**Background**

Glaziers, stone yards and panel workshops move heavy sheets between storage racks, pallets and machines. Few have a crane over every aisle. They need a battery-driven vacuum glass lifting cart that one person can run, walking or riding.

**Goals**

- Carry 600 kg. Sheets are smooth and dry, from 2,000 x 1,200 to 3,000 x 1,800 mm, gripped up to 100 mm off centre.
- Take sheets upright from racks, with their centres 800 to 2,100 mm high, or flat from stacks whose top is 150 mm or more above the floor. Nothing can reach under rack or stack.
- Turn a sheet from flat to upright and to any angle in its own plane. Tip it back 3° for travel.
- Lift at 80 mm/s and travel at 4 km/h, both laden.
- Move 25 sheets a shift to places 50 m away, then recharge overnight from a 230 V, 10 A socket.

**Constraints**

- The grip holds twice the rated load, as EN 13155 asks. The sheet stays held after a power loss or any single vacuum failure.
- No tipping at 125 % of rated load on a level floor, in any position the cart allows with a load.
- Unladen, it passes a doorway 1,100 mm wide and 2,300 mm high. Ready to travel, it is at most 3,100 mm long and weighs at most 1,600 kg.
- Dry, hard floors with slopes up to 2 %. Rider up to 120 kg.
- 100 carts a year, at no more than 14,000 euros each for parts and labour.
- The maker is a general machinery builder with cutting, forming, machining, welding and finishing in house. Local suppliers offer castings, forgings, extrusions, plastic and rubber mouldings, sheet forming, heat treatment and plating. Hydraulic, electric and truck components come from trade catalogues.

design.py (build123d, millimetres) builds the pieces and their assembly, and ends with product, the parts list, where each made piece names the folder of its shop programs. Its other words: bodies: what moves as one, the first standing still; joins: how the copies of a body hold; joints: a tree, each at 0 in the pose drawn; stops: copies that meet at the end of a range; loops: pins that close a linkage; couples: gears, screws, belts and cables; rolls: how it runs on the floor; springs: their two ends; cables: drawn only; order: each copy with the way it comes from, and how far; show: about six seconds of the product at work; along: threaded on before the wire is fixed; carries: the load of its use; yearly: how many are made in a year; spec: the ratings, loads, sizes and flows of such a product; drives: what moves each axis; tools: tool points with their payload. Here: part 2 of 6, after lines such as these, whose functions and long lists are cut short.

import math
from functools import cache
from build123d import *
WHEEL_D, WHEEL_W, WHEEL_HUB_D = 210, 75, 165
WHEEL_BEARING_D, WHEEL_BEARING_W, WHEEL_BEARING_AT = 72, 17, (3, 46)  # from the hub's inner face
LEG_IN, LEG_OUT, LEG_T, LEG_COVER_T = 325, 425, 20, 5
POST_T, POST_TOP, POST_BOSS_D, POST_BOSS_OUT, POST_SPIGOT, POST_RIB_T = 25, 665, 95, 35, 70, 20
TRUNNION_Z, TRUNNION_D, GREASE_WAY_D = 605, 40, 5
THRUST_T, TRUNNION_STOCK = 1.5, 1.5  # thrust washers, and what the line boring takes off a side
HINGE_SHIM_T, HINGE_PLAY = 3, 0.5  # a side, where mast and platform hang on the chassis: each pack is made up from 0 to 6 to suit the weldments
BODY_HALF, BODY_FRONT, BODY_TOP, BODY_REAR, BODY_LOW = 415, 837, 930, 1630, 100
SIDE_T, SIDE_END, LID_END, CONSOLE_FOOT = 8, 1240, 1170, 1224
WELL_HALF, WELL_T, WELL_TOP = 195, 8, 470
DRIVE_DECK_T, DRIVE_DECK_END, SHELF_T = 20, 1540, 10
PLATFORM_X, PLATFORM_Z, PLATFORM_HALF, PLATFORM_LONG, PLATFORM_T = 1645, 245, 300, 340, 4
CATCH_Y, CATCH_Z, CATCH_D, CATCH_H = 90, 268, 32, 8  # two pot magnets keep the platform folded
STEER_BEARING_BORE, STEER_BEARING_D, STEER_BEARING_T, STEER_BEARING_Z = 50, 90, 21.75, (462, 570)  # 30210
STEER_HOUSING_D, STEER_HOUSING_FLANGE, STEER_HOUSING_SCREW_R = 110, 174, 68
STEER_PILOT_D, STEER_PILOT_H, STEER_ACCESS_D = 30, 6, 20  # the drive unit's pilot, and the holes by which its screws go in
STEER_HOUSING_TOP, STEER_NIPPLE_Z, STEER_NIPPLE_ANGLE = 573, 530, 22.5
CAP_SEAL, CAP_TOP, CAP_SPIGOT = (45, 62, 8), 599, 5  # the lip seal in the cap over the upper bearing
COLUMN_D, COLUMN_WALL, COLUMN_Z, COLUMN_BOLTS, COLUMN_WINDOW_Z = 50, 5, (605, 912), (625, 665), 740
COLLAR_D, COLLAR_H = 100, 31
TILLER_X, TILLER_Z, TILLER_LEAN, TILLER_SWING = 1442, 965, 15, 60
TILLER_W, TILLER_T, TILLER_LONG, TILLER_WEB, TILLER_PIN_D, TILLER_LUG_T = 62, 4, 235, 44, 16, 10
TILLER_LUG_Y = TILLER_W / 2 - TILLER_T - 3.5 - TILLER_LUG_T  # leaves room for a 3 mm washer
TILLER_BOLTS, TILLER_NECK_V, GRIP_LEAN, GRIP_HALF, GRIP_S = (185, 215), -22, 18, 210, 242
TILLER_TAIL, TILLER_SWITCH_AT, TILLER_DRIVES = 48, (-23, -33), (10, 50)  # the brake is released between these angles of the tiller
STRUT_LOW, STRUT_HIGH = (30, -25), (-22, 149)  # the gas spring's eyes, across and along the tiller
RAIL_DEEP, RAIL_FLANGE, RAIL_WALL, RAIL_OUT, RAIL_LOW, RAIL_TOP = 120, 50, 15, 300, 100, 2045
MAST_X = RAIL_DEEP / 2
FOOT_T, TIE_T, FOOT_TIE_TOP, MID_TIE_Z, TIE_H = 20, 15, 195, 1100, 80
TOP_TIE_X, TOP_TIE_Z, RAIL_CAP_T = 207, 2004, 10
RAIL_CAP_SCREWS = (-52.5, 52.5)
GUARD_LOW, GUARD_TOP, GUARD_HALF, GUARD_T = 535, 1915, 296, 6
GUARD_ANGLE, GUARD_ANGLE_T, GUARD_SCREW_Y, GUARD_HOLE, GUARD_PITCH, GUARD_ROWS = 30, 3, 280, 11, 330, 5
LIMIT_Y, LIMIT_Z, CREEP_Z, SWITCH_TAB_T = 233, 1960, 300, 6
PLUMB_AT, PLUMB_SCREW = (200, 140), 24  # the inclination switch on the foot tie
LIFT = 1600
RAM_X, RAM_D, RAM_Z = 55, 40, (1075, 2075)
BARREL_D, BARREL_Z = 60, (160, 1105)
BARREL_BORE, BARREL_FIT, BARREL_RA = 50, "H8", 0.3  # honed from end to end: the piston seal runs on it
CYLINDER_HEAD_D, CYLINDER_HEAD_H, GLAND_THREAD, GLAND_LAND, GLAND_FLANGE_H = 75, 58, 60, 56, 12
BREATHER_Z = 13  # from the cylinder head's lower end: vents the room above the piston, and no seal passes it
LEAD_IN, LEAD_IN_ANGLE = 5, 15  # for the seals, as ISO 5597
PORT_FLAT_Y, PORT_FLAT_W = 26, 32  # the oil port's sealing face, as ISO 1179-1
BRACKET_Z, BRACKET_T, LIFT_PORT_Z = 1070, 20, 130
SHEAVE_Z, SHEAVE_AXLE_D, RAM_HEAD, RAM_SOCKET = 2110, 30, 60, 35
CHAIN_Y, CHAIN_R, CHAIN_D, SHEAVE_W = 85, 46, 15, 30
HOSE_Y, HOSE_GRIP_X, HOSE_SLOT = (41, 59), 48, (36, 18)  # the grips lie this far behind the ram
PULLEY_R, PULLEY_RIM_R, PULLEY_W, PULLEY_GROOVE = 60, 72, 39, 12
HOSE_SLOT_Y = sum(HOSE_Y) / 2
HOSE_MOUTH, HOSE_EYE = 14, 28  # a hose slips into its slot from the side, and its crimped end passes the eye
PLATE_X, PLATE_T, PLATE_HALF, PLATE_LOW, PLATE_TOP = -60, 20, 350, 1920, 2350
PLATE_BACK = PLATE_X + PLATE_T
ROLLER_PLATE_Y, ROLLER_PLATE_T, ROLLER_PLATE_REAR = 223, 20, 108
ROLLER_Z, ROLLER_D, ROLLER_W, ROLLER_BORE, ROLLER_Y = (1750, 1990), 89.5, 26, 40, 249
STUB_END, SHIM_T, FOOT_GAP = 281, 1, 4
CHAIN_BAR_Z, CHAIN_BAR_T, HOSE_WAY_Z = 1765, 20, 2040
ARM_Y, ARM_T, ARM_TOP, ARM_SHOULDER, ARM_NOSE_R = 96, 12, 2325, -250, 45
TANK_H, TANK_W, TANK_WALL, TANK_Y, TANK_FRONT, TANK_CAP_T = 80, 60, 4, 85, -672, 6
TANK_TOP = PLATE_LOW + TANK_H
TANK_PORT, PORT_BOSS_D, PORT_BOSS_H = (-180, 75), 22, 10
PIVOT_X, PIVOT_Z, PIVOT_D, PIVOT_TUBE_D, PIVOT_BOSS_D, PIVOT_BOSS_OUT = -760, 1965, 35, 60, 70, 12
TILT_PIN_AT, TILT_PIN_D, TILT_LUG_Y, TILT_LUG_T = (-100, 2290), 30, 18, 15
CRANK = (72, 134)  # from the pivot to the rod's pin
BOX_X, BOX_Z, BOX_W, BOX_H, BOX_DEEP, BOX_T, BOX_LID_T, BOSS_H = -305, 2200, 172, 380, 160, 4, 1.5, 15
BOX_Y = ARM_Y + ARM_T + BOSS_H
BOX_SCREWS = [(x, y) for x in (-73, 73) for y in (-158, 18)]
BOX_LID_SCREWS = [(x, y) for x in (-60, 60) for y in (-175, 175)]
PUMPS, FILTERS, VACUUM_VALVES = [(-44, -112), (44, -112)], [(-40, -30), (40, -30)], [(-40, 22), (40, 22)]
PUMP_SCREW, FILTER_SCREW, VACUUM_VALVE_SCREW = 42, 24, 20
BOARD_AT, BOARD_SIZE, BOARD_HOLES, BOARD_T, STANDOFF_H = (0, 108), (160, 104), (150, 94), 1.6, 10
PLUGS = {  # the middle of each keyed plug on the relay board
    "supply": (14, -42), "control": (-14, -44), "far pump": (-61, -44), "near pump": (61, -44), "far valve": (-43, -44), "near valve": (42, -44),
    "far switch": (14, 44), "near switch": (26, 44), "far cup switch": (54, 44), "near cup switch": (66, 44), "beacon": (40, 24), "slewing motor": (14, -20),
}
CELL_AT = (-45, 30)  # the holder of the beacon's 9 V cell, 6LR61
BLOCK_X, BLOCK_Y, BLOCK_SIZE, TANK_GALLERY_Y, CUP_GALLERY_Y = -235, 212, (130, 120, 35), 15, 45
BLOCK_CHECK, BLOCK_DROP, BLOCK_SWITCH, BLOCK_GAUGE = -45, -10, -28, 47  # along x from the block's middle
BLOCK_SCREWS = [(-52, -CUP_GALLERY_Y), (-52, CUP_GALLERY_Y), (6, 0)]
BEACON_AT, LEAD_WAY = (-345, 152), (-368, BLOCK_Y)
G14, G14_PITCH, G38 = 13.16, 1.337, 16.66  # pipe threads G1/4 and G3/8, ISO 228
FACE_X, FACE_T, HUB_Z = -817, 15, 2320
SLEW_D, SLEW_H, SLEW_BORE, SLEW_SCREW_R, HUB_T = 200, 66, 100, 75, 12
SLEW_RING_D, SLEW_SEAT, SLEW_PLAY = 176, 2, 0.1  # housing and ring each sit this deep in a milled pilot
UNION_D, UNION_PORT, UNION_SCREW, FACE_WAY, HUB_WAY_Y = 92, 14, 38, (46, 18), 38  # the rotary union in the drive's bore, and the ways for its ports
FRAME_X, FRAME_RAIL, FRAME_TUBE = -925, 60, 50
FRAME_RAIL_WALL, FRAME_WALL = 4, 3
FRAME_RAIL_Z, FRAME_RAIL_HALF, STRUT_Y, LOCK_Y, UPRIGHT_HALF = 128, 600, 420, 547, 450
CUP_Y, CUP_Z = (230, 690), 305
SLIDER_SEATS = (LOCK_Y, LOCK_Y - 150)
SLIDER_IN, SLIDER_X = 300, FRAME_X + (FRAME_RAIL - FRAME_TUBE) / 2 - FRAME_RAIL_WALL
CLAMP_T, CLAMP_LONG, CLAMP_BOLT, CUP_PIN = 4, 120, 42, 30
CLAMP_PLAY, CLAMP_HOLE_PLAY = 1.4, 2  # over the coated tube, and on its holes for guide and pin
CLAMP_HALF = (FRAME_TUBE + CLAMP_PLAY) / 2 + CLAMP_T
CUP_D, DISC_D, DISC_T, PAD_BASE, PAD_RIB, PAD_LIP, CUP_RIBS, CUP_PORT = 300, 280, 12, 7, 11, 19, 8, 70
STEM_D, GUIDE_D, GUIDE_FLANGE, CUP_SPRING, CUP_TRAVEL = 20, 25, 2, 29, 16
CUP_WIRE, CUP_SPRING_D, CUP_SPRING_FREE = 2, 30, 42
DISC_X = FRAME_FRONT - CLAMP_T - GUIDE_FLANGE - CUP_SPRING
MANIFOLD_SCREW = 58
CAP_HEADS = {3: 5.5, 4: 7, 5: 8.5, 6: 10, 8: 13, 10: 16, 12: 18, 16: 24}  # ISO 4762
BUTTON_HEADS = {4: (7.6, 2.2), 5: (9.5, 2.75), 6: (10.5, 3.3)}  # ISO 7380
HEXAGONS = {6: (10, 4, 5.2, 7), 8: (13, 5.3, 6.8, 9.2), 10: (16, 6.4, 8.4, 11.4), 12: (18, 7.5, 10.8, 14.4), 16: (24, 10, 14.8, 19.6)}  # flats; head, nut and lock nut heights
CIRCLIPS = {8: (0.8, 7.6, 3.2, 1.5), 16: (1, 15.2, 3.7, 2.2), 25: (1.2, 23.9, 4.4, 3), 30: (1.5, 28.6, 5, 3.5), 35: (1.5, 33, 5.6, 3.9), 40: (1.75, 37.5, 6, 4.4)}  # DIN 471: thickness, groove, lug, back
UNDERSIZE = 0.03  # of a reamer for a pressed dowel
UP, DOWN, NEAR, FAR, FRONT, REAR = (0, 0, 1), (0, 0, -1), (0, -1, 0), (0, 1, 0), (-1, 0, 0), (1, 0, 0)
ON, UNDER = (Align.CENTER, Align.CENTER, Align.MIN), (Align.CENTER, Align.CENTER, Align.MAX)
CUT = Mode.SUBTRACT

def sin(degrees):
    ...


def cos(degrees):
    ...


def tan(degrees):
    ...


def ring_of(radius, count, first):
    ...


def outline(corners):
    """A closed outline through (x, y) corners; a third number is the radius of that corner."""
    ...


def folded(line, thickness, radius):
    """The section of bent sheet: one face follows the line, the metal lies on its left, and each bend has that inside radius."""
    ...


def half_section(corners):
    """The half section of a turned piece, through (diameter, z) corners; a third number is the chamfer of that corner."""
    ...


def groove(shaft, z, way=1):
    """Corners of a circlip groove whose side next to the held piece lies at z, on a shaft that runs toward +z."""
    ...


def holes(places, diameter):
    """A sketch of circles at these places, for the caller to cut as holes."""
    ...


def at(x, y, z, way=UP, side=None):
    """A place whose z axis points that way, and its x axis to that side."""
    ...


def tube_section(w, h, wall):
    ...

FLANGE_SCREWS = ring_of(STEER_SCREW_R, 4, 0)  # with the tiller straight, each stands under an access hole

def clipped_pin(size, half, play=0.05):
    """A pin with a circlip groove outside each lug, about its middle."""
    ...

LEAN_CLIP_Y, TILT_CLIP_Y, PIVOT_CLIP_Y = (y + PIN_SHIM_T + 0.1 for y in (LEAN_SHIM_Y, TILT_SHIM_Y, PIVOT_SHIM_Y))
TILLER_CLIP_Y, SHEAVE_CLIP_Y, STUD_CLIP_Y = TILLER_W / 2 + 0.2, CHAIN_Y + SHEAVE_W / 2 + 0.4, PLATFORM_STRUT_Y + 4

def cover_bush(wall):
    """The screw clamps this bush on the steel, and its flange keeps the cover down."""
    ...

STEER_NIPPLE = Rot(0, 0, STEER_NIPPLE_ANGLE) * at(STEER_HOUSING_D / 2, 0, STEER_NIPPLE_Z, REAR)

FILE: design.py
def make_steering_housing():
    deck, bore = WELL_TOP + DRIVE_DECK_T, STEER_BEARING_D - 0.05  # P7 for the bearings' cups
    low, high = STEER_BEARING_Z[0] + STEER_BEARING_T, STEER_BEARING_Z[1] - STEER_BEARING_T
    foot, top = STEER_BEARING_Z[0] - 12, STEER_HOUSING_TOP
    with BuildPart() as housing:
        revolve(half_section([(bore, foot, 1), (STEER_HOUSING_D, foot, 1), (STEER_HOUSING_D, deck), (STEER_HOUSING_FLANGE, deck), (STEER_HOUSING_FLANGE, deck + 15, 1), (STEER_HOUSING_D, deck + 15), (STEER_HOUSING_D, top, 1),
                              (bore, top, 1), (bore, high), (80, high), (80, low), (bore, low)]), Axis.Z)
        with Locations(*[(x, y, deck) for x, y in ring_of(STEER_HOUSING_SCREW_R, 4, 45)]):
            Cylinder(6.75, 15, align=ON, mode=CUT)
        with Locations(*[(x, y, deck) for x, y in FLANGE_SCREWS]):
            Cylinder(STEER_ACCESS_D / 2, 15, align=ON, mode=CUT)
        with Locations(STEER_NIPPLE):
            Cylinder(3, 8, align=UNDER, mode=CUT)  # M6 for the grease nipple
            Cylinder(GREASE_WAY_D / 2, 20, align=UNDER, mode=CUT)
    return housing.part


def make_steering_cap():
    """Pressed into the housing over the spindle's nut, once that is set; its sloping roof sheds water."""
    (shaft, bore, wide), spigot, rim, low = CAP_SEAL, STEER_BEARING_D + 0.04, STEER_HOUSING_D - 6, STEER_HOUSING_TOP - CAP_SPIGOT
    seat, ceiling = CAP_TOP - wide, CAP_TOP - wide - 3
    with BuildPart() as cap:
        revolve(half_section([(80, low, 0.5), (spigot, low, 0.8), (spigot, STEER_HOUSING_TOP), (rim, STEER_HOUSING_TOP, 1), (rim, seat + 2), (bore + 8, CAP_TOP), (bore, CAP_TOP, 0.8), (bore, seat),
                              (shaft + 5, seat), (shaft + 5, ceiling), (80, ceiling)]), Axis.Z)  # H8 for the seal
    return cap.part


def make_steering_column():
    low, high = COLUMN_Z
    with BuildPart() as column:
        with BuildSketch(Plane.XY.offset(low)):
            Circle(COLUMN_D / 2)
            Circle(COLUMN_D / 2 - COLUMN_WALL, mode=CUT)
        extrude(amount=high - low)
        with Locations(*[at(0, 0, z, FAR) for z in COLUMN_BOLTS]):
            Cylinder(5.1, 2 * COLUMN_D, mode=CUT)
        with Locations(at(0, 0, COLUMN_WINDOW_Z, FRONT)):
            Cylinder(10, COLUMN_D, align=ON, mode=CUT)  # the tiller's cable leaves here
    return column.part


def make_tiller_collar():
    with BuildPart() as collar:
        revolve(half_section([(COLUMN_D + 0.4, -COLLAR_H, 1), (COLLAR_D, -COLLAR_H, 1.5), (COLLAR_D, 0, 2), (COLUMN_D + 0.4, 0, 1)]), Axis.Z)
    return collar.part


def on_tiller(across, along):
    """A point of the tiller, from its hinge in the product's x and z."""
    return across * cos(TILLER_LEAN) + along * sin(TILLER_LEAN), along * cos(TILLER_LEAN) - across * sin(TILLER_LEAN)


def make_tiller_lug():
    """The tiller's web meets its front edge when upright, and its top edge when pulled down."""
    web, foot, half = TILLER_WEB - TILLER_T, COLUMN_Z[1] - TILLER_Z, TILLER_SWING / 2
    corner = on_tiller(-web, web * tan(half))
    horn = (corner[0] + 48 * sin(TILLER_LEAN + TILLER_SWING), corner[1] + 48 * cos(TILLER_LEAN + TILLER_SWING))
    with BuildPart() as lug:
        with BuildSketch():
            add(outline([(30, foot), (38, -22, 10), (*horn, 4), (*corner, web + 4), ((foot * sin(TILLER_LEAN) - web) / cos(TILLER_LEAN), foot)]))
            Circle(TILLER_PIN_D / 2, mode=CUT)
            add(holes([on_tiller(*STRUT_LOW)], 6 - UNDERSIZE), mode=CUT)
            add(holes([TILLER_SWITCH_AT], 8), mode=CUT)
        extrude(amount=TILLER_LUG_T)
    return lug.part


def make_tiller_arm():
    """The lobe on its cheek covers the tiller switch only at the driving angles."""
    half, t, deep = TILLER_W / 2, TILLER_T, 70  # as deep as a gooseneck punch allows
    switch = math.degrees(math.atan(TILLER_SWITCH_AT[0] / -TILLER_SWITCH_AT[1])) + TILLER_LEAN
    first, last = (switch + angle for angle in TILLER_DRIVES)
    lobe = [(32, last, 3), (47, last, 3), (49, (first + last) / 2, 40), (47, first, 3), (32, first, 3), (32, first - 20, 5)]
    with BuildPart() as arm:
        with BuildSketch(Plane.YZ.offset(-TILLER_TAIL - 2)):
            add(folded([(-half, deep + 2), (-half, 0), (half, 0), (half, deep + 2)], t, t))
        extrude(amount=TILLER_LONG + TILLER_TAIL + 2)
        with BuildSketch(Plane.XZ):
            add(outline([(-TILLER_TAIL, -1), (TILLER_LONG, -1), (TILLER_LONG, 44), (20, deep, 60), (-20, deep, 8),
                         *[(-r * cos(angle), TILLER_WEB + r * sin(angle), corner) for r, angle, corner in lobe], (-TILLER_TAIL, 20, 3)]))
            add(holes([(0, TILLER_WEB)], TILLER_PIN_D), mode=CUT)
            add(holes([(STRUT_HIGH[1], TILLER_WEB + STRUT_HIGH[0])], 6.4), mode=CUT)
            add(holes([(u, TILLER_WEB + TILLER_NECK_V) for u in TILLER_BOLTS], 6.4), mode=CUT)
        extrude(amount=half, both=True, mode=Mode.INTERSECT)
    return arm.part


def make_tiller_pin():
    return clipped_pin(TILLER_PIN_D, TILLER_CLIP_Y, 0.1)


def sleeve(bore, outside, long):
    with BuildPart() as ring:
        revolve(half_section([(bore, 0), (outside, 0), (outside, long), (bore, long)]), Axis.Z)
    return ring.part


def make_short_sleeve():
    return sleeve(6.2, 10, TILLER_LUG_Y - 3.2)


def make_long_sleeve():
    return sleeve(6.2, 10, TILLER_W / 2 - TILLER_T - 3.2)


# ---------------------------------------------------------------- Mast

def make_mast_rail():
    """A channel, its back on y = 0."""
    with BuildPart() as rail:
        with BuildSketch(Plane.XY.offset(RAIL_LOW)):
            Rectangle(RAIL_DEEP, RAIL_FLANGE, align=(Align.CENTER, Align.MIN))
            with Locations((0, RAIL_WALL)):
                Rectangle(RAIL_DEEP - 2 * RAIL_WALL, RAIL_FLANGE, align=(Align.CENTER, Align.MIN), mode=CUT)
        extrude(amount=RAIL_TOP - RAIL_LOW)
        with Locations(at(0, 0, TRUNNION_Z, FAR)):
            Cylinder(6, RAIL_WALL, align=ON, mode=CUT)
        with Locations(*[(x, RAIL_FLANGE / 2, RAIL_TOP) for x in RAIL_CAP_SCREWS]):
            Cylinder(4, 20, align=UNDER, mode=CUT)
            Cylinder(3.4, 26, align=UNDER, mode=CUT)
    return rail.part


def make_rail_cap():
    """Keeps the carriage from being lifted out of the rail."""
    with BuildPart() as cap:
        with BuildSketch():
            RectangleRounded(RAIL_DEEP + 10, RAIL_FLANGE, 4)
            add(holes([(x, 0) for x in RAIL_CAP_SCREWS], 9), mode=CUT)
        extrude(amount=RAIL_CAP_T)
    return cap.part


def make_foot_plate():
    with BuildPart() as plate:
        with BuildSketch():
            Rectangle(RAIL_DEEP, 2 * RAIL_OUT)
            add(holes([(RAM_X - MAST_X, 0)], 25.5), mode=CUT)
        extrude(amount=FOOT_T)
    return plate.part


PLUMB_SCREWS = [(PLUMB_AT[0] + k * PLUMB_SCREW, PLUMB_AT[1]) for k in (-1, 1)]


def make_foot_tie():
    low = RAIL_LOW - FOOT_T
    with BuildPart() as tie:
        with BuildSketch():
            Rectangle(2 * RAIL_OUT, FOOT_TIE_TOP - low, align=(Align.CENTER, Align.MIN))
            add(holes([(y, z - low) for y, z in PLUMB_SCREWS], 5), mode=CUT)
        extrude(amount=TIE_T)
    return tie.part


def make_mid_tie():
    """Lies between the guard's rails."""
    with BuildPart() as tie:
        Box(2 * (GUARD_HALF - 2 * GUARD_ANGLE_T), TIE_H, TIE_T, align=ON)
    return tie.part


def make_top_tie():
    with BuildPart() as tie:
        Box(2 * RAIL_OUT, TIE_H, TIE_T, align=ON)
    return tie.part


def make_top_bracket():
    rear, high = TOP_TIE_X + TIE_T, TIE_H / 2 + 2
    with BuildPart() as bracket:
        with BuildSketch():
            add(outline([(20, -92, 8), (125, -92, 20), (152, -high, 15), (rear, -high), (rear, high), (165, high, 8), (150, 26, 8), (20, 26, 5)]))
            add(holes([(183, 10)], 25), mode=CUT)  # lifting eye
        extrude(amount=TIE_T)
    return bracket.part


def make_cylinder_bracket():
    """Steadies the lift cylinder, and anchors the chains."""
    back = RAIL_DEEP - RAM_X
    with BuildPart() as bracket:
        with BuildSketch():
            add(outline([(back, -125), (back, 125), (24, 108, 12), (24, 70, 8), (10, 44, 10), (-43, 40, 30), (-43, -40, 30), (10, -44, 10), (24, -70, 8), (24, -108, 12)]))
            Circle(BARREL_D / 2 + 0.3, mode=CUT)
            add(holes([(CHAIN_R, s * CHAIN_Y) for s in (-1, 1)], 17), mode=CUT)
            with Locations((HOSE_GRIP_X, -HOSE_SLOT_Y), (HOSE_GRIP_X, HOSE_SLOT_Y)):
                SlotOverall(*HOSE_SLOT, rotation=90, mode=CUT)
            with Locations((HOSE_GRIP_X, -HOSE_Y[1]), (HOSE_GRIP_X, HOSE_Y[1])):
                Rectangle(HOSE_GRIP_X, HOSE_MOUTH, align=(Align.MAX, Align.CENTER), mode=CUT)
        extrude(amount=BRACKET_T)
    return bracket.part


TRUNNION_BOSS_H = LEG_IN - RAIL_OUT - HINGE_SHIM_T - THRUST_T - HINGE_PLAY


def trunnion_boss_blank(stock):
    """With that much a side left in the bore, which is finished in line after welding."""
    bore = TRUNNION_D - 2 * stock
    with BuildPart() as boss:
        revolve(half_section([(bore, 0, 1 + stock), (90, 0), (90, TRUNNION_BOSS_H, 1.5), (bore, TRUNNION_BOSS_H, 1 + stock)]), Axis.Z)
    return boss.part


def make_trunnion_boss():
    return trunnion_boss_blank(0)


TRUNNION_SCREW_Y = RAIL_OUT + 56


def make_trunnion_pin():
    d, long, seat = TRUNNION_D - 0.04, LEG_IN + POST_T + POST_BOSS_OUT - RAIL_OUT, TRUNNION_SCREW_Y - RAIL_OUT
    with BuildPart() as pin:
        revolve(half_section([(13.5, 0), (d, 0, 1), (d, long, 1), (20, long), (20, seat, 0.8), (13.5, seat)]), Axis.Z)
    return pin.part


def make_weld_boss():
    with BuildPart() as boss:
        revolve(half_section([(6, 0), (20, 0), (20, BOSS_H, 0.5), (6, BOSS_H)]), Axis.Z)
    return boss.part


GUARD_X, GUARD_MIDDLE = RAIL_DEEP + GUARD_ANGLE, (GUARD_LOW + GUARD_TOP) / 2
GUARD_ROW_Z = [(k - (GUARD_ROWS - 1) / 2) * GUARD_PITCH for k in range(GUARD_ROWS)]  # from the guard's middle
GUARD_SCREWS = [(s * GUARD_SCREW_Y, z) for s in (-1, 1) for z in GUARD_ROW_Z]


def make_guard_rail():
    """An angle welded along the mast rail: one leg closes the guard's side, and the other carries the pane."""
    size, t = GUARD_ANGLE, GUARD_ANGLE_T
    with BuildPart() as rail:
        extrude(outline([(0, 0), (size, 0), (size, t), (t, t), (t, size), (0, size)]), amount=(GUARD_TOP - GUARD_LOW) / 2, both=True)
        with Locations(*[at(GUARD_HALF - GUARD_SCREW_Y, 0, z, FAR) for z in GUARD_ROW_Z]):
            Cylinder(2.5, t, align=ON, mode=CUT)
    return rail.part


def make_mast_guard():
    """A clear pane without openings, between the operator and the carriage, chains and pulleys."""
    with BuildPart() as guard:
        with BuildSketch():
            RectangleRounded(2 * GUARD_HALF, GUARD_TOP - GUARD_LOW, 8)
            add(holes(GUARD_SCREWS, GUARD_HOLE), mode=CUT)
        extrude(amount=GUARD_T)
    return guard.part


def make_guard_bush():
    return cover_bush(GUARD_T)


def make_switch_tab():
    with BuildPart() as tab:
        with BuildSketch():
            add(outline([(-16, -20, 6), (50, -20), (50, 20), (-16, 20, 6)]))
            Circle(6, mode=CUT)
        extrude(amount=SWITCH_TAB_T)
    return tab.part


# ---------------------------------------------------------------- Lift cylinder

PISTON_FOOT, PISTON_SEAL_Z, PISTON_LAND_Z, PISTON_WEB = -96, -88, -50, 81  # from the ram's lower end
BASE_SPIGOT = RAM_Z[0] + PISTON_FOOT - LIFT / 2 - BARREL_Z[0]  # the piston comes down on it
LEAD_IN_STEP = 2 * LEAD_IN * tan(LEAD_IN_ANGLE)


def cylinder_base_blank():
    high, bore = BARREL_Z[0] - RAIL_LOW, BARREL_BORE - 0.4
    with BuildPart() as base:
        revolve(half_section([(0, 2 - FOOT_T), (25, 2 - FOOT_T, 1), (25, 0), (BARREL_D, 0, 1), (BARREL_D, high, 3), (bore, high), (bore, high + BASE_SPIGOT, 1), (0, high + BASE_SPIGOT)]), Axis.Z)
    return base.part


def make_cylinder_base():
    port, top = LIFT_PORT_Z - RAIL_LOW, BARREL_Z[0] - RAIL_LOW + BASE_SPIGOT
    with BuildPart() as base:
        add(cylinder_base_blank())
        with Locations((0, 0, 2 - FOOT_T)):
            Cylinder(6, 22, align=ON, mode=CUT)
            Cylinder(5.1, 29, align=ON, mode=CUT)
        with Locations((0, 0, top)):
            Cylinder(5, top - port, align=UNDER, mode=CUT)  # oil way
        with Locations(at(0, PORT_FLAT_Y, port, NEAR)):
            Box(BARREL_D, PORT_FLAT_W, BARREL_D, align=UNDER, mode=CUT)
            Cylinder(G38 / 2, 15, align=ON, mode=CUT)
            Cylinder(7.5, PORT_FLAT_Y, align=ON, mode=CUT)
        for way, r in ((NEAR, 7.5), (DOWN, 5)):
            with Locations(at(0, 0, port, way)):
                Cone(r, 0, r / tan(59), align=ON, mode=CUT)  # the drills' points
    return base.part


def make_lift_cylinder_barrel():
    """A length of cylinder tube that is sold with its bore honed; the seal's track stays as sold, clear of both welds and masked from the coat."""
    bore, long = BARREL_BORE, BARREL_Z[1] - BARREL_Z[0]
    with BuildPart() as barrel:
        revolve(half_section([(bore, 0), (BARREL_D, 0), (BARREL_D, long), (bore + LEAD_IN_STEP, long), (bore, long - LEAD_IN)]), Axis.Z)
    return barrel.part


def make_cylinder_head():
    socket, top = BARREL_D + 0.3, CYLINDER_HEAD_H
    with BuildPart() as head:
        revolve(half_section([(socket, 0), (CYLINDER_HEAD_D, 0, 1.5), (CYLINDER_HEAD_D, top, 1), (GLAND_THREAD, top, 0.5), (GLAND_THREAD, 37), (61, 37), (61, 32),
                              (GLAND_LAND + 2, 32), (GLAND_LAND, 32 - 1 / tan(LEAD_IN_ANGLE)), (GLAND_LAND, 10), (socket, 10)]), Axis.Z)  # thread M60 x 1.5
        with Locations(at(0, 0, BREATHER_Z, REAR)):
            Cylinder(1.5, CYLINDER_HEAD_D, align=ON, mode=CUT)
    return head.part


O_RING_Z, ROD_SEAL_Z, WIPER_Z, SEAL_GROOVE = 19, 46, 64, 7.5  # from the cylinder head's lower end
WIPER_D, WIPER_W, WIPER_H, WIPER_MOUTH = 48, 4, 7, 45.5  # the wiper snaps into its groove and its lip stands out through the mouth, as ISO 6195 A


def make_gland():
    nose, bore, top = GLAND_LAND - 0.1, RAM_D + 0.12, CYLINDER_HEAD_H + GLAND_FLANGE_H
    with BuildPart() as gland:
        revolve(half_section([(bore, 10, 1), (50, 10, 0.5), (50, BREATHER_Z + 2), (nose, BREATHER_Z + 2, 0.5), (nose, O_RING_Z), (51.2, O_RING_Z), (51.2, O_RING_Z + 4), (nose, O_RING_Z + 4), (nose, 38),
                              (GLAND_THREAD, 38, 1), (GLAND_THREAD, CYLINDER_HEAD_H - 4), (57.6, CYLINDER_HEAD_H - 4),
                              (57.6, CYLINDER_HEAD_H), (CYLINDER_HEAD_D, CYLINDER_HEAD_H), (CYLINDER_HEAD_D, top, 1), (WIPER_MOUTH, top, 0.5), (WIPER_MOUTH, WIPER_Z + WIPER_W),
                              (WIPER_D, WIPER_Z + WIPER_W), (WIPER_D, WIPER_Z), (bore, WIPER_Z), (bore, ROD_SEAL_Z), (50, ROD_SEAL_Z), (50, ROD_SEAL_Z - SEAL_GROOVE), (bore, ROD_SEAL_Z - SEAL_GROOVE)]), Axis.Z)
        with Locations((-31, 0, top), (31, 0, top)):
            Cylinder(3, 6, align=UNDER, mode=CUT)  # for a pin spanner
    return gland.part


def make_ram():
    long = RAM_Z[1] - RAM_Z[0]
    with BuildPart() as ram:
        revolve(half_section([(0, 0), (RAM_D, 0), (RAM_D, long - LEAD_IN), (RAM_D - LEAD_IN_STEP, long), (0, long)]), Axis.Z)
        Cylinder(6, 26, align=ON, mode=CUT)
        Cylinder(5.1, 34, align=ON, mode=CUT)
    return ram.part


def make_piston():
    """Its sleeve meets the gland at full stroke."""
    land, top, seal = BARREL_BORE - 0.2, BARREL_Z[1] - RAM_Z[0], (PISTON_SEAL_Z, PISTON_SEAL_Z + SEAL_GROOVE)
    with BuildPart() as piston:
        revolve(half_section([(20, PISTON_FOOT), (land, PISTON_FOOT, 1), (land, seal[0]), (40, seal[0]), (40, seal[1]), (land, seal[1]), (land, PISTON_LAND_Z), (47, PISTON_LAND_Z + 2), (47, top, 0.5),
                              (RAM_D + 0.1, top, 0.5), (RAM_D + 0.1, 0), (12.7, 0), (12.7, -PISTON_WEB), (20, -PISTON_WEB)]), Axis.Z)
    return piston.part


RAM_HEAD_Z = (RAM_Z[1] - RAM_SOCKET - SHEAVE_Z, 30)  # below and above the axle
RAM_SET_SCREW_Z = RAM_HEAD_Z[0] + 16


def make_ram_head():
    low, high = RAM_HEAD_Z
    with BuildPart() as head:
        with Locations((0, 0, low)):
            Box(RAM_HEAD, RAM_HEAD, high - low, align=ON)
            Cylinder(RAM_D / 2 + 0.05, RAM_SOCKET, align=ON, mode=CUT)
        with Locations(at(0, 0, 0, FAR)):
            Cylinder(SHEAVE_AXLE_D / 2, RAM_HEAD, mode=CUT)
        with Locations(at(0, 0, RAM_SET_SCREW_Z, FRONT), (0, 0, 0)):
            Cylinder(4, RAM_HEAD / 2, align=ON, mode=CUT)
    return head.part


def make_sheave_axle():
    return clipped_pin(SHEAVE_AXLE_D, SHEAVE_CLIP_Y, 0.04)


def make_sheave():
    tread, bore = 2 * CHAIN_R - CHAIN_D, SHEAVE_AXLE_D + 4
    with BuildPart() as sheave:
        revolve(half_section([(bore, 0, 1), (100, 0, 1), (100, 4), (tread, 4), (tread, SHEAVE_W - 4), (100, SHEAVE_W - 4), (100, SHEAVE_W, 1), (bore, SHEAVE_W, 1)]), Axis.Z)
    return sheave.part


PULLEY_Y = RAM_HEAD / 2 + 0.5


def make_hose_pulley():
    tread, rim, half = 2 * PULLEY_R, 2 * PULLEY_RIM_R, PULLEY_GROOVE / 2
    grooves = [(d, y - PULLEY_Y + side) for y in HOSE_Y for d, side in ((rim, -half), (tread, -half), (tread, half), (rim, half))]
    with BuildPart() as pulley:
        revolve(half_section([(SHEAVE_AXLE_D + 0.2, 0, 0.5), (rim, 0, 1), *grooves, (rim, PULLEY_W, 1), (SHEAVE_AXLE_D + 0.2, PULLEY_W, 0.5)]), Axis.Z)
    return pulley.part


# ---------------------------------------------------------------- Carriage and arm

def make_carriage_plate():
    with BuildPart() as plate:
        with BuildSketch():
            RectangleRounded(2 * PLATE_HALF, PLATE_TOP - PLATE_LOW, 5)
            with Locations((0, HOSE_WAY_Z - (PLATE_TOP + PLATE_LOW) / 2)):
                Circle(HOSE_EYE / 2, mode=CUT)
                Rectangle(2 * HOSE_SLOT_Y, HOSE_MOUTH, mode=CUT)
                with GridLocations(2 * HOSE_SLOT_Y, 0, 2, 1):
                    SlotOverall(*HOSE_SLOT, mode=CUT)
        extrude(amount=PLATE_T)
    return plate.part


def make_roller_plate():
    """The cam on its rear edge works the lift's limit switch, and the edge itself covers the creep switch while the carriage is low."""
    low, rear = RAIL_LOW + FOOT_GAP + LIFT, ROLLER_PLATE_REAR
    with BuildPart() as plate:
        with BuildSketch():
            add(outline([(PLATE_BACK, low), (rear, low, 10), (rear, LIMIT_Z - 30), (rear + 8, LIMIT_Z - 20), (rear + 8, LIMIT_Z + 10), (rear, LIMIT_Z + 20), (rear, PLATE_TOP - 5, 5), (PLATE_BACK, PLATE_TOP - 5)]))
            add(holes([(MAST_X, z) for z in ROLLER_Z], ROLLER_BORE + 0.4), mode=CUT)
        extrude(amount=ROLLER_PLATE_T)
    return plate.part


STUB_Y = ROLLER_PLATE_Y + ROLLER_PLATE_T


def make_roller_stub():
    shoulder, end, seat = ROLLER_Y - STUB_Y, STUB_END - STUB_Y, ROLLER_BORE + 0.02  # m6
    with BuildPart() as stub:
        revolve(half_section([(0, 5 - ROLLER_PLATE_T), (ROLLER_BORE, 5 - ROLLER_PLATE_T, 1), (ROLLER_BORE, 0), (52, 0), (52, shoulder), (seat, shoulder), *groove(seat, shoulder + ROLLER_W),
                              (seat, end, 1), (16, end, 0.5), (16, end - 16), (0, end - 16)]), Axis.Z)
    return stub.part


def make_side_guide():
    """A bronze pad in the stub's end, which slides on the rail's web; the shim under it sets the play."""
    face = RAIL_OUT - RAIL_WALL - STUB_END - SHIM_T - 0.2
    with BuildPart() as pad:
        revolve(half_section([(0, -12), (16.06, -12, 0.8), (16.06, 0), (36, 0), (36, face, 1), (0, face)]), Axis.Z)
    return pad.part


def make_chain_bar():
    anchor, half = RAM_X - CHAIN_R, ROLLER_PLATE_Y
    near = [(PLATE_BACK, -half), (anchor + 22, -half), (anchor + 22, -CHAIN_Y + 20, 10), (-10, -CHAIN_Y + 28, 10)]
    with BuildPart() as bar:
        with BuildSketch():
            add(outline(near + [(x, -y, *r) for x, y, *r in near[::-1]]))
            add(holes([(anchor, s * CHAIN_Y) for s in (-1, 1)], 17), mode=CUT)
        extrude(amount=CHAIN_BAR_T)
    return bar.part


def make_arm_plate():
    r, notch = ARM_NOSE_R, TANK_FRONT - TANK_CAP_T
    with BuildPart() as plate:
        with BuildSketch():
            add(outline([(PLATE_X, TANK_TOP), (PLATE_X, ARM_TOP), (ARM_SHOULDER, ARM_TOP, 20), (PIVOT_X - r, PIVOT_Z + 20, 38), (PIVOT_X - r, PIVOT_Z - r, 38), (notch, PIVOT_Z - r), (notch, TANK_TOP)]))
            with Locations((-250, 2133)):
                RectangleRounded(220, 134, 28, mode=CUT)
            add(outline([(-430, 2020, 8), (-430, 2125, 8), (-600, 2020, 8)]), mode=CUT)
            add(holes([TILT_PIN_AT], TILT_PIN_D + 6), mode=CUT)  # the cylinder's pin goes in through it
            add(holes([(PIVOT_X, PIVOT_Z)], 50.4), mode=CUT)
        extrude(amount=ARM_T)
    return plate.part


def pivot_boss_blank(stock):
    """With that much a side left in the bore, which is finished in line after welding."""
    bore = PIVOT_D - 2 * stock
    with BuildPart() as boss:
        revolve(half_section([(bore, -ARM_T, 1 + stock), (50, -ARM_T, 1), (50, 0), (PIVOT_BOSS_D, 0), (PIVOT_BOSS_D, PIVOT_BOSS_OUT, 1.5), (bore, PIVOT_BOSS_OUT, 1 + stock)]), Axis.Z)
    return boss.part


def make_pivot_boss():
    with BuildPart() as boss:
        add(pivot_boss_blank(0))
        with Locations(at(0, 0, PIVOT_BOSS_OUT / 2, FRONT)):
            Cylinder(3, PIVOT_BOSS_D, align=ON, mode=CUT)  # a set screw keeps the pin from turning
    return boss.part

def make_near_tank():
    """The arm's lower chord, welded tight: the reservoir of one vacuum circuit."""
    with BuildPart() as tank:
        extrude(Plane.YZ * tube_section(TANK_W, TANK_H, TANK_WALL), amount=TANK_FRONT - PLATE_X, dir=REAR)
        with Locations((TANK_PORT[0] - PLATE_X, TANK_Y - TANK_PORT[1], 0)):
            Cylinder(5, TANK_H, align=ON, mode=CUT)
    return tank.part


def make_far_tank():
    with BuildPart() as tank:
        add(mirror(make_near_tank(), Plane.XZ, mode=Mode.PRIVATE))
    return tank.part


def make_port_boss():
    """The elbow seals on its turned face, as ISO 1179-1."""
    return sleeve(G14, PORT_BOSS_D, PORT_BOSS_H)


def make_tank_cap():
    with BuildPart() as cap:
        with BuildSketch():
            RectangleRounded(TANK_W, TANK_H, 2 * TANK_WALL)
        extrude(amount=TANK_CAP_T)
    return cap.part


def make_tilt_lug():
    foot = PLATE_X - TILT_PIN_AT[0]
    with BuildPart() as lug:
        with BuildSketch():
            add(outline([(foot, -55), (foot, 45), (-30, 28, 24), (-30, -28, 24)]))
            Circle(TILT_PIN_D / 2, mode=CUT)
        extrude(amount=TILT_LUG_T)
    return lug.part


def make_tilt_pin():
    return clipped_pin(TILT_PIN_D, TILT_CLIP_Y)


def make_pivot_pin():
    return clipped_pin(PIVOT_D, PIVOT_CLIP_Y)


# ---------------------------------------------------------------- Vacuum box

BOX_BOARD_HOLES = [(BOARD_AT[0] + i * BOARD_HOLES[0] / 2, BOARD_AT[1] + k * BOARD_HOLES[1] / 2) for i in (-1, 1) for k in (-1, 1)]
BOX_UNIT_SCREWS = [(x, y + k * pitch) for places, pitch in ((PUMPS, PUMP_SCREW), (FILTERS, FILTER_SCREW)) for x, y in places for k in (-1, 1)] + [(x + k * VACUUM_VALVE_SCREW, y) for x, y in VACUUM_VALVES for k in (-1, 1)]
BOX_INLET, BOX_OUTLET = (0, -30), (0, 60)  # in the back and in the floor
TANK_GALLERIES, CUP_GALLERIES = (-TANK_GALLERY_Y, TANK_GALLERY_Y), (-CUP_GALLERY_Y, CUP_GALLERY_Y)
BLOCK_DROPS = [(BLOCK_CHECK, y) for y in TANK_GALLERIES] + [(BLOCK_DROP, y) for y in TANK_GALLERIES + CUP_GALLERIES]  # from the pumps, to the valves, from the filters
BLOCK_TOPS = [(x, y) for x in (BLOCK_GAUGE, BLOCK_SWITCH) for y in CUP_GALLERIES]
CUP_GALLERY_LONG = BLOCK_SIZE[0] / 2 - BLOCK_SWITCH + 7


def make_vacuum_box():
    """Floor, back and top in one; its x points forward."""
    half = BOX_H / 2
    with BuildPart() as box:
        with BuildSketch(Plane.YZ):
            add(folded([(-half + 26, BOX_DEEP), (-half, BOX_DEEP), (-half, 0), (half, 0), (half, BOX_DEEP), (half - 26, BOX_DEEP)], BOX_T, BOX_T))
        extrude(amount=BOX_W / 2, both=True)
        with BuildSketch():
            add(holes(BOX_SCREWS, 6.6))
            add(holes(BOX_UNIT_SCREWS, 4))
            add(holes(BOX_BOARD_HOLES, 3))
            add(holes([BOX_INLET], 30))
        extrude(amount=BOX_T, mode=CUT)
        with BuildSketch(Plane.XY.offset(BOX_DEEP)):
            add(holes(BOX_LID_SCREWS, 4))
        extrude(amount=-BOX_T, mode=CUT)
        with BuildSketch(Plane.XZ.offset(-half)):
            for places, d in ((BLOCK_DROPS, 21), (BLOCK_SCREWS, 4)):
                add(holes([(BOX_X - BLOCK_X - x, BLOCK_Y + y - BOX_Y) for x, y in places], d))
            add(holes([(BOX_X - BEACON_AT[0], BEACON_AT[1] - BOX_Y)], 22.5))
            add(holes([(BOX_X - LEAD_WAY[0], LEAD_WAY[1] - BOX_Y)], 20))
        extrude(amount=BOX_T, mode=CUT)
        with BuildSketch(Plane.XZ.offset(half)):
            add(holes([BOX_OUTLET], 20))
        extrude(amount=-BOX_T, mode=CUT)
    return box.part


def make_box_cover():
    t, half = BOX_LID_T, BOX_W / 2 + 2 * BOX_LID_T
    with BuildPart() as cover:
        with BuildSketch(Plane.XZ):
            add(folded([(half, -BOX_DEEP), (half, t), (-half, t), (-half, -BOX_DEEP)], t, t))
        extrude(amount=BOX_H / 2, both=True)
        with BuildSketch():
            add(holes(BOX_LID_SCREWS, 4.5))
        extrude(amount=t, mode=CUT)
    return cover.part


def make_vacuum_block():
    """Each circuit has two galleries. The inner one joins pump, reservoir, pump switch and valve; the outer one lies behind valve and filter, and joins gauge, cup switch and cups.
    Both ends are milled flat, for the fittings seal on the ports' faces, as ISO 1179-1."""
    long, wide, high = BLOCK_SIZE
    with BuildPart() as block:
        Box(long, wide, high, align=ON)
        for galleries, deep in ((TANK_GALLERIES, long), (CUP_GALLERIES, CUP_GALLERY_LONG)):
            with Locations(*[at(long / 2, y, high / 2, FRONT, UP) for y in galleries]):
                Cylinder(5.9, deep, align=ON, mode=CUT)
                Cylinder(G14 / 2, 11, align=ON, mode=CUT)
        with Locations(*[at(-long / 2, y, high / 2, REAR) for y in TANK_GALLERIES]):
            Cylinder(G14 / 2, 11, align=ON, mode=CUT)
        with Locations(*[at(x, y, high, DOWN) for x, y in BLOCK_TOPS], *BLOCK_DROPS):
            Cylinder(G14 / 2, 11, align=ON, mode=CUT)
            Cylinder(5.9, high / 2, align=ON, mode=CUT)
        with Locations(*BLOCK_SCREWS):
            Cylinder(2.5, high, align=ON, mode=CUT)
    return block.part


SOCKET_PEGS = {"supply": [(-8, -3), (8, -3)], "slewing motor": [(-10.9, -3), (10.9, -3)]}  # of the two Mega-Fit sockets
CELL_RIVETS = [(-7.35, -11.2), (6.15, 11.2), (19.65, -11.2)]


def make_relay_board():
    with BuildPart() as board:
        with BuildSketch():
            Rectangle(*BOARD_SIZE)
            with GridLocations(*BOARD_HOLES, 2, 2):
                Circle(1.6, mode=CUT)
            add(holes([(PLUGS[name][0] + x, PLUGS[name][1] + y) for name, pegs in SOCKET_PEGS.items() for x, y in pegs], 3), mode=CUT)
            add(holes([(CELL_AT[0] + x, CELL_AT[1] + y) for x, y in CELL_RIVETS], 2.3), mode=CUT)
        extrude(amount=BOARD_T)
    return board.part


# ---------------------------------------------------------------- Tilt bracket

def make_face_plate():
    r, tail = SLEW_D / 2 + 5, PIVOT_Z - HUB_Z - 72
    with BuildPart() as plate:
        with BuildSketch():
            add(outline([(-88, tail, 10), (88, tail, 10), (88, -220, 50), (r, -120, 50), (r, r, r), (-r, r, r), (-r, -120, 50), (-88, -220, 50)]))
            add(holes(ring_of(SLEW_SCREW_R, 6, 30), 13.5), mode=CUT)
            add(holes([(0, -UNION_SCREW), (0, UNION_SCREW)], 6.6), mode=CUT)
            SlotOverall(*FACE_WAY, rotation=90, mode=CUT)
        extrude(amount=FACE_T)
        Cylinder((SLEW_D + SLEW_PLAY) / 2, SLEW_SEAT, align=ON, mode=CUT)
    return plate.part


def make_crank_cheek():
    face, top = FACE_X + FACE_T - PIVOT_X, HUB_Z - PIVOT_Z + 70
    with BuildPart() as cheek:
        with BuildSketch():
            add(outline([(face, -70), (30, -45, 30), (CRANK[0] + 46, CRANK[1] + 4, 26), (CRANK[0] - 4, CRANK[1] + 42, 26), (face + 40, top - 150, 100), (face + 20, top), (face, top)]))
            Circle(PIVOT_TUBE_D / 2 + 0.2, mode=CUT)
            add(holes([CRANK], TILT_PIN_D), mode=CUT)
        extrude(amount=TILT_LUG_T)
    return cheek.part


PIVOT_TUBE_HALF = ARM_Y - 0.5


def make_pivot_tube():
    half, bore = PIVOT_TUBE_HALF, PIVOT_D + 4  # H7 seat of two wrapped bushes
    with BuildPart() as tube:
        revolve(half_section([(bore, -half, 1), (PIVOT_TUBE_D, -half, 1), (PIVOT_TUBE_D, half, 1), (bore, half, 1), (bore, half - 31), (bore - 1, half - 31), (bore - 1, 31 - half), (bore, 31 - half)]), Axis.Z)
    return tube.part


# ---------------------------------------------------------------- Cup frame

def make_hub_plate():
    with BuildPart() as plate:
        with BuildSketch():
            RectangleRounded(320, 2 * FRAME_RAIL_Z + FRAME_RAIL - 20, 10)
            add(holes(ring_of(SLEW_SCREW_R, 6, 0), 13.5), mode=CUT)
            add(holes([(-HUB_WAY_Y, 0), (HUB_WAY_Y, 0)], 20), mode=CUT)
        extrude(amount=HUB_T)
        Cylinder((SLEW_RING_D + SLEW_PLAY) / 2, SLEW_SEAT, align=ON, mode=CUT)
    return plate.part


def frame_tube(size, low, high, along_x=(), along_y=(), front=(), wall=FRAME_WALL):
    """Square tube along z, with (z, diameter) holes through both walls, or through the front wall only."""
    with BuildPart() as tube:
        with BuildSketch(Plane.XY.offset(low)):
            add(tube_section(size, size, wall))
        extrude(amount=high - low)
        for way, through, row in ((REAR, True, along_x), (FAR, True, along_y), (FRONT, False, front)):
            for z, d in row:
                with Locations(at(0, 0, z, way)):
                    Cylinder(d / 2, 2 * size, align=(Align.CENTER,) * 3 if through else ON, mode=CUT)
    return tube.part


def cup_seats(*ends):
    return dict(along_x=[(s * CUP_Z, GUIDE_D) for s in ends], front=[(s * CUP_Z + k * CUP_PIN, 10) for s in ends for k in (-1, 1)],
                along_y=[(s * CUP_Z + k * CLAMP_BOLT, 9) for s in ends for k in (-1, 1)] + [(s * (UPRIGHT_HALF - 50), 16) for s in ends] + [(0, 16)] * (len(ends) - 1))


def make_frame_rail():
    return frame_tube(FRAME_RAIL, -FRAME_RAIL_HALF, FRAME_RAIL_HALF, along_x=[(-LOCK_Y, 13), (LOCK_Y, 13)], front=[(-LOCK_Y, 20), (LOCK_Y, 20)], wall=FRAME_RAIL_WALL)


def make_frame_strut():
    half = FRAME_RAIL_Z - FRAME_RAIL / 2
    return frame_tube(FRAME_TUBE, -half, half, front=[(-MANIFOLD_SCREW, 4), (MANIFOLD_SCREW, 4)])


def make_centre_strut():
    half = FRAME_RAIL_Z - FRAME_RAIL / 2
    return frame_tube(FRAME_TUBE, -half, half, front=[(0, 11)])


def make_inner_upright():
    return frame_tube(FRAME_TUBE, FRAME_RAIL_Z + FRAME_RAIL / 2, UPRIGHT_HALF, **cup_seats(1))


def make_outer_upright():
    return frame_tube(FRAME_TUBE, -UPRIGHT_HALF, UPRIGHT_HALF, **cup_seats(-1, 1))


def make_frame_slider():
    """Carries an outer upright; a bolt clamps it to the rail's rear wall, and the second hole widens the frame by 150 mm."""
    return frame_tube(FRAME_TUBE, SLIDER_IN, CUP_Y[1] - FRAME_TUBE / 2, along_x=[(y, 20.5) for y in SLIDER_SEATS])


def make_slider_sleeve():
    """Welded through the slider, so that the bolt can't crush it."""
    return sleeve(13, 20.3, FRAME_TUBE)


def make_cup_clamp():
    """Slips over the upright, and its bolts draw its legs in; only the upright's holes place the guide and the cup's pin."""
    half, deep = CLAMP_HALF, FRAME_TUBE + CLAMP_T
    with BuildPart() as clamp:
        with BuildSketch(Plane.YZ):
            add(folded([(-half, deep), (-half, 0), (half, 0), (half, deep)], CLAMP_T, CLAMP_T))
        extrude(amount=CLAMP_LONG / 2, both=True)
        with BuildSketch():
            Circle((GUIDE_D + CLAMP_HOLE_PLAY) / 2)
            add(holes([(-CUP_PIN, 0), (CUP_PIN, 0)], 10 + CLAMP_HOLE_PLAY))
        extrude(amount=CLAMP_T, mode=CUT)
        with BuildSketch(Plane.XZ):
            add(holes([(k * CLAMP_BOLT, CLAMP_T + FRAME_TUBE / 2) for k in (-1, 1)], 10))
        extrude(amount=half, both=True, mode=CUT)
    return clamp.part


def make_stem_guide():
    """The disc meets its nose when the cup is pushed in."""
    d, bore, nose, tail = GUIDE_D - 0.06, STEM_D, GUIDE_FLANGE + CUP_SPRING - CUP_TRAVEL, 0.5 - FRAME_TUBE - CLAMP_T
    with BuildPart() as guide:
        revolve(half_section([(bore, tail), (d, tail, 0.8), (d, 0), (32, 0), (32, GUIDE_FLANGE), (d, GUIDE_FLANGE), (d, nose, 0.5), (bore, nose, 0.5)]), Axis.Z)
    return guide.part


STEM_LONG = FRAME_X + FRAME_TUBE / 2 - DISC_X
STEM_THREAD = (STEM_LONG + 3.5, STEM_LONG + 22)


def make_cup_stem():
    with BuildPart() as stem:
        revolve(half_section([(10, 0), (STEM_D - 0.08, 0, 0.8), (STEM_D - 0.08, STEM_LONG), (9.4, STEM_LONG), (9.4, STEM_THREAD[0]), (12, STEM_THREAD[0]), (12, STEM_THREAD[1], 1.2), (0, STEM_THREAD[1]),
                              (0, 23), (8.5, 23), (8.5, 17), (10, 17)]), Axis.Z)  # M10 and M12
    return stem.part


def make_cup_spring():
    return sleeve(CUP_SPRING_D - 2 * CUP_WIRE, CUP_SPRING_D, CUP_SPRING)


def make_cup_disc():
    with BuildPart() as disc:
        with BuildSketch():
            Circle(DISC_D / 2)
            add(holes([(CUP_PORT, 0)], G14), mode=CUT)
            add(holes([(0, CUP_PIN)], 8 - UNDERSIZE), mode=CUT)
        extrude(amount=DISC_T)
        with Locations((0, 0, DISC_T)):
            CounterSinkHole(5.5, 11.2, counter_sink_angle=90)
    return disc.part


CUP_PAD_SECTION = [(0, DISC_T), (DISC_D, DISC_T), (DISC_D, 2), (DISC_D + 8, 2), (DISC_D + 10, DISC_T + 6), (CUP_D, DISC_T + PAD_LIP - 2), (CUP_D, DISC_T + PAD_LIP), (CUP_D - 5, DISC_T + PAD_LIP), (DISC_D - 6, DISC_T + PAD_BASE), (0, DISC_T + PAD_BASE)]


def make_cup_pad():
    """A sealing lip round eight ribs, which carry the sheet."""
    with BuildPart() as pad:
        revolve(half_section(CUP_PAD_SECTION), Axis.Z)
        with BuildSketch(Plane.XY.offset(DISC_T + PAD_BASE)):
            Circle(20)
            with PolarLocations(66, CUP_RIBS, 180 / CUP_RIBS):
                SlotOverall(120, 9)
        extrude(amount=PAD_RIB - PAD_BASE)
        with Locations((CUP_PORT, 0, DISC_T)):
            Cylinder(5, PAD_BASE, align=ON, mode=CUT)
    return pad.part


# ---------------------------------------------------------------- Standard parts

def hexagon(flats):
    with BuildSketch() as sketch:
        RegularPolygon(flats / 2, 6, major_radius=False)
    return sketch.sketch


@cache
def screw(head, d, long):
    """A socket cap, button, hexagon or countersunk screw, or a set screw without a head."""
    with BuildPart() as part:
        Cylinder(d / 2, long, align=UNDER)
        chamfer(part.edges().sort_by(Axis.Z)[0], min(0.12 * d, 0.6))
        if head == "cap":
            Cylinder(CAP_HEADS[d] / 2, d, align=ON)
        elif head == "button":
            wide, high = BUTTON_HEADS[d]
            revolve(Plane.XZ * outline([(0, 0), (wide / 2, 0), (wide / 2, 0.15 * high), (0.43 * wide, 0.7 * high, 0.6 * d), (0.22 * wide, high), (0, high)]), Axis.Z)
        elif head == "hexagon":
            extrude(hexagon(HEXAGONS[d][0]), amount=HEXAGONS[d][1])
        elif head == "countersunk":
            Cone(d / 2, 1.12 * d, 0.62 * d, align=UNDER)
        if head != "hexagon":
            with BuildSketch(part.faces().sort_by(Axis.Z)[-1]):
                add(hexagon(0.8 * d if head == "cap" else 0.5 * d))
            extrude(amount=-0.4 * d, mode=CUT)
    return part.part


@cache
def nut(d, locking=False):
    flats, _, high, over_all = HEXAGONS[d]
    with BuildPart() as part:
        extrude(hexagon(flats), amount=high)
        if locking:
            Cylinder(0.47 * flats, over_all, align=ON)
        Cylinder(d / 2, over_all, align=ON, mode=CUT)
    return part.part


@cache
def circlip(shaft):
    thick, seat, lug, back = CIRCLIPS[shaft]
    with BuildPart() as ring:
        with BuildSketch():
            with Locations((0, 0.2 * back)):
                Circle(seat / 2 + 0.8 * back)
            with Locations((0, -0.3 * seat)):
                Rectangle(2.6 * lug, seat, align=(Align.CENTER, Align.MAX))
            Circle(seat / 2 + lug, mode=Mode.INTERSECT)
            Circle(seat / 2, mode=CUT)
            Rectangle(0.9 * lug, 2 * seat, align=(Align.CENTER, Align.MAX), mode=CUT)
            add(holes([(s * 0.88 * lug, -seat / 2 - 0.42 * lug) for s in (-1, 1)], 0.42 * lug), mode=CUT)
        extrude(amount=thick)
    return ring.part


def dowel(d, long):
    with BuildPart() as pin:
        Cylinder(d / 2, long, align=ON)
        chamfer(pin.edges().filter_by(GeomType.CIRCLE), d / 10)
    return pin.part


def bush(bore, long):
    with BuildPart() as part:
        revolve(half_section([(bore, 0, 0.4), (bore + 4, 0, 0.5), (bore + 4, long, 0.5), (bore, long, 0.4)]), Axis.Z)
    return part.part


def make_trunnion_bush():
    with BuildPart() as part:
        add(bush(TRUNNION_D, 40))
        with Locations(at(0, 0, POST_T / 2 - 1, REAR)):
            Cylinder(GREASE_WAY_D / 2, TRUNNION_D, align=ON, mode=CUT)
    return part.part


def make_grease_nipple():
    with BuildPart() as nipple:
        revolve(half_section([(2, -5.5), (6, -5.5, 0.5), (6, 3), (4.8, 5), (4.8, 6), (6.5, 7.5), (6.5, 8.5), (4.5, 10), (2, 10)]), Axis.Z)
        extrude(hexagon(7), amount=3)
    return nipple.part


def make_tray_drain():
    with BuildPart() as drain:
        revolve(half_section([(7, -40), (10, -40, 0.5), (10, -16), (22, -16), (22, 0), (30, 0), (28, 1), (18, 1), (7, -10)]), Axis.Z)
    return drain.part


def bearing_ring(bore, outside, wide, inner):
    race, ball = bore + 0.3 * (outside - bore), bore + 0.65 * (outside - bore)
    with BuildPart() as ring:
        if inner:
            revolve(half_section([(bore, 0, 1), (race, 0), (race, 0.25 * wide), (ball, 0.25 * wide), (ball, 0.75 * wide), (race, 0.75 * wide), (race, wide), (bore, wide, 1)]), Axis.Z)
        else:
            race, ball, low, high = race + 0.1, ball + 0.1, 0.25 * wide - 0.05, 0.75 * wide + 0.05
            revolve(half_section([(race, 0.5), (ball, 0.5), (ball, 0), (outside, 0, 1), (outside, wide, 1), (ball, wide), (ball, wide - 0.5), (race, wide - 0.5), (race, high), (ball, high), (ball, low), (race, low)]), Axis.Z)
    return ring.part


TAPER_ANGLE, TAPER_LEAN, TAPER_APEX, TAPER_S, TAPER_ROLLERS = 16, 14.12, -128, 143.5, 20  # bearing 30210


def make_steering_bearing_cup():
    with BuildPart() as ring:
        revolve(half_section([(2 * (0.04 - TAPER_APEX * tan(TAPER_ANGLE)), 0), (STEER_BEARING_D, 0, 1.5), (STEER_BEARING_D, 17), (2 * (0.04 + (17 - TAPER_APEX) * tan(TAPER_ANGLE)), 17)]), Axis.Z)
    return ring.part


def make_steering_bearing_cone():
    half, top = TAPER_ANGLE - TAPER_LEAN, STEER_BEARING_T
    low, high = (2 * ((z - TAPER_APEX) * tan(TAPER_LEAN - half) + 0.05) for z in (4.3, 18))
    with BuildPart() as ring:
        with Locations(*[Rot(0, 0, 360 * k / TAPER_ROLLERS) * Pos(0, 0, TAPER_APEX) * Rot(0, TAPER_LEAN, 0) * Pos(0, 0, TAPER_S) for k in range(TAPER_ROLLERS)]):
            Cone((TAPER_S - 6.8) * tan(half), (TAPER_S + 6.8) * tan(half), 13.6)
        revolve(half_section([(STEER_BEARING_BORE, top - 20), (low + 2.2, top - 20), (low + 2.2, 4.3), (low + 0.6, 4.3), (high + 0.6, 18), (high + 6.6, 18), (high + 6.6, top), (STEER_BEARING_BORE, top, 1.5)]), Axis.Z)
    return ring.part


def make_spindle_nut():
    with BuildPart() as part:
        revolve(half_section([(50, 0), (62, 0), (70, 2.5), (70, 14), (50, 14)]), Axis.Z)
        with PolarLocations(35, 4):
            Box(5, 6, 30, mode=CUT)
    return part.part


def shaft_seal(shaft, outside, wide):
    """Both of the steering's seals stand with their backs up and lips down: the upper one sheds water, and surplus grease leaves by the lower one."""
    with BuildPart() as seal:
        revolve(half_section([(shaft, 0), (outside, 0, 0.5), (outside, wide, 0.5), (outside - 4, wide), (outside - 4, 2), (shaft + 5, 2), (shaft + 5, 0.7 * wide), (shaft, 0.7 * wide)]), Axis.Z)
    return seal.part


def make_rod_seal():
    """A u-cup for a 40 x 50 groove, its lips drawn free."""
    with BuildPart() as seal:
        revolve(half_section([(40.7, 0), (49.3, 0), (49.8, 0.4), (49.5, 2.8), (50.8, 5.7), (48.8, 7), (47, 7), (45, 3.9), (43, 7), (41.2, 7), (39.2, 5.7), (40.5, 2.8), (40.2, 0.4)]), Axis.Z)
    return seal.part


def make_wiper():
    with BuildPart() as wiper:
        revolve(half_section([(RAM_D + 1.5, 0), (WIPER_D, 0), (WIPER_D, WIPER_W), (WIPER_MOUTH - 0.5, WIPER_W), (RAM_D + 1.5, WIPER_H), (RAM_D, WIPER_H), (RAM_D, WIPER_H - 1), (RAM_D + 1.5, WIPER_W)]), Axis.Z)
    return wiper.part


def make_gland_o_ring():
    with BuildPart() as ring:
        Torus(26.8, 1.5)
    return ring.part


def make_bonded_seal_ring():
    return sleeve(14.6, 18, 1.5)


def make_bonded_seal_lip():
    """Drawn free."""
    with BuildPart() as lip:
        revolve(half_section([(12.7, 0.45), (13.2, -0.22), (13.6, -0.22), (14.6, 0), (14.6, 1.5), (13.6, 1.72), (13.2, 1.72), (12.7, 1.05)]), Axis.Z)
    return lip.part


def make_wheel_hub():
    inner, outer, seat = WHEEL_BEARING_AT[0] + WHEEL_BEARING_W, WHEEL_BEARING_AT[1], WHEEL_BEARING_D - 0.03  # N7
    with BuildPart() as hub:
        revolve(half_section([(seat, 0, 1), (WHEEL_HUB_D, 0), (WHEEL_HUB_D, WHEEL_W), (seat, WHEEL_W, 1), (seat, outer), (64, outer), (64, inner), (seat, inner)]), Axis.Z)
    return hub.part


def make_tyre():
    with BuildPart() as tyre:
        revolve(Plane.XZ * outline([(WHEEL_HUB_D / 2, 0), (WHEEL_D / 2, 0, 5), (WHEEL_D / 2, WHEEL_W, 5), (WHEEL_HUB_D / 2, WHEEL_W)]), Axis.Z)
    return tyre.part


def make_buffer():
    with BuildPart() as buffer:
        Cylinder(25, 25, align=ON)
        fillet(buffer.edges().sort_by(Axis.Z)[-1], 8)
        Cylinder(4, 23, align=UNDER)
    return buffer.part


def make_rivet_nut():
    """Drawn before it is set."""
    with BuildPart() as part:
        revolve(half_section([(8, -19), (11, -19, 0.4), (11, 0), (16, 0), (16, 1.5), (9, 1.5), (9, -11), (8, -11)]), Axis.Z)
    return part.part


CATCH_STUD = PLATFORM_X - BODY_REAR - CATCH_H + SIDE_T


def make_platform_magnet():
    with BuildPart() as magnet:
        Cylinder(CATCH_D / 2, CATCH_H, align=ON)
        Cylinder(3, CATCH_STUD, align=UNDER)
    return magnet.part


def make_earth_terminal():
    with BuildPart() as terminal:
        with BuildSketch():
            Circle(6)
            Rectangle(12, 5, align=(Align.MIN, Align.CENTER))
            Circle(3.2, mode=CUT)
        extrude(amount=1)
        with Locations(at(10, 0, 2.5, REAR)):
            Cylinder(2.5, 10, align=ON)
    return terminal.part


def make_standoff():
    with BuildPart() as post:
        extrude(hexagon(5.5), amount=STANDOFF_H)
        Cylinder(1.5, 6, align=UNDER)
        with Locations((0, 0, STANDOFF_H)):
            Cylinder(1.5, 7, align=UNDER, mode=CUT)
    return post.part


def grommet(hole, panel):
    with BuildPart() as ring:
        revolve(half_section([(hole - 8, -2), (hole + 3, -2), (hole + 3, 0), (hole, 0), (hole, panel), (hole + 3, panel), (hole + 3, panel + 2), (hole - 8, panel + 2)]), Axis.Z)
    return ring.part


def edge_trim(size, panel):
    """A rubber channel, laid round the edge of a window."""
    wide, high, radius = size
    with BuildPart() as trim:
        with BuildSketch(Plane.XY.offset(-2)):
            RectangleRounded(wide + 6, high + 6, radius + 3)
            RectangleRounded(wide - 4, high - 4, radius - 2, mode=CUT)
        extrude(amount=panel + 4)
        with BuildSketch():
            Rectangle(wide + 10, high + 10)
            RectangleRounded(*size, mode=CUT)
        extrude(amount=panel, mode=CUT)
    return trim.part


def twin_grommet(d):
    """Slit open; it grips two lines in their slot, which keeps them taut on the pulley."""
    with BuildPart() as block:
        with BuildSketch():
            SlotOverall(*HOSE_SLOT)
        extrude(amount=BRACKET_T)
        with BuildSketch(Plane.XY.offset(-2), Plane.XY.offset(BRACKET_T)):
            SlotOverall(HOSE_SLOT[0] + 4, HOSE_SLOT[1] + 4)
        extrude(amount=2)
        with Locations(*[(y - HOSE_SLOT_Y, 0, 0) for y in HOSE_Y]):
            Cylinder(d / 2, 3 * BRACKET_T, mode=CUT)
    return block.part
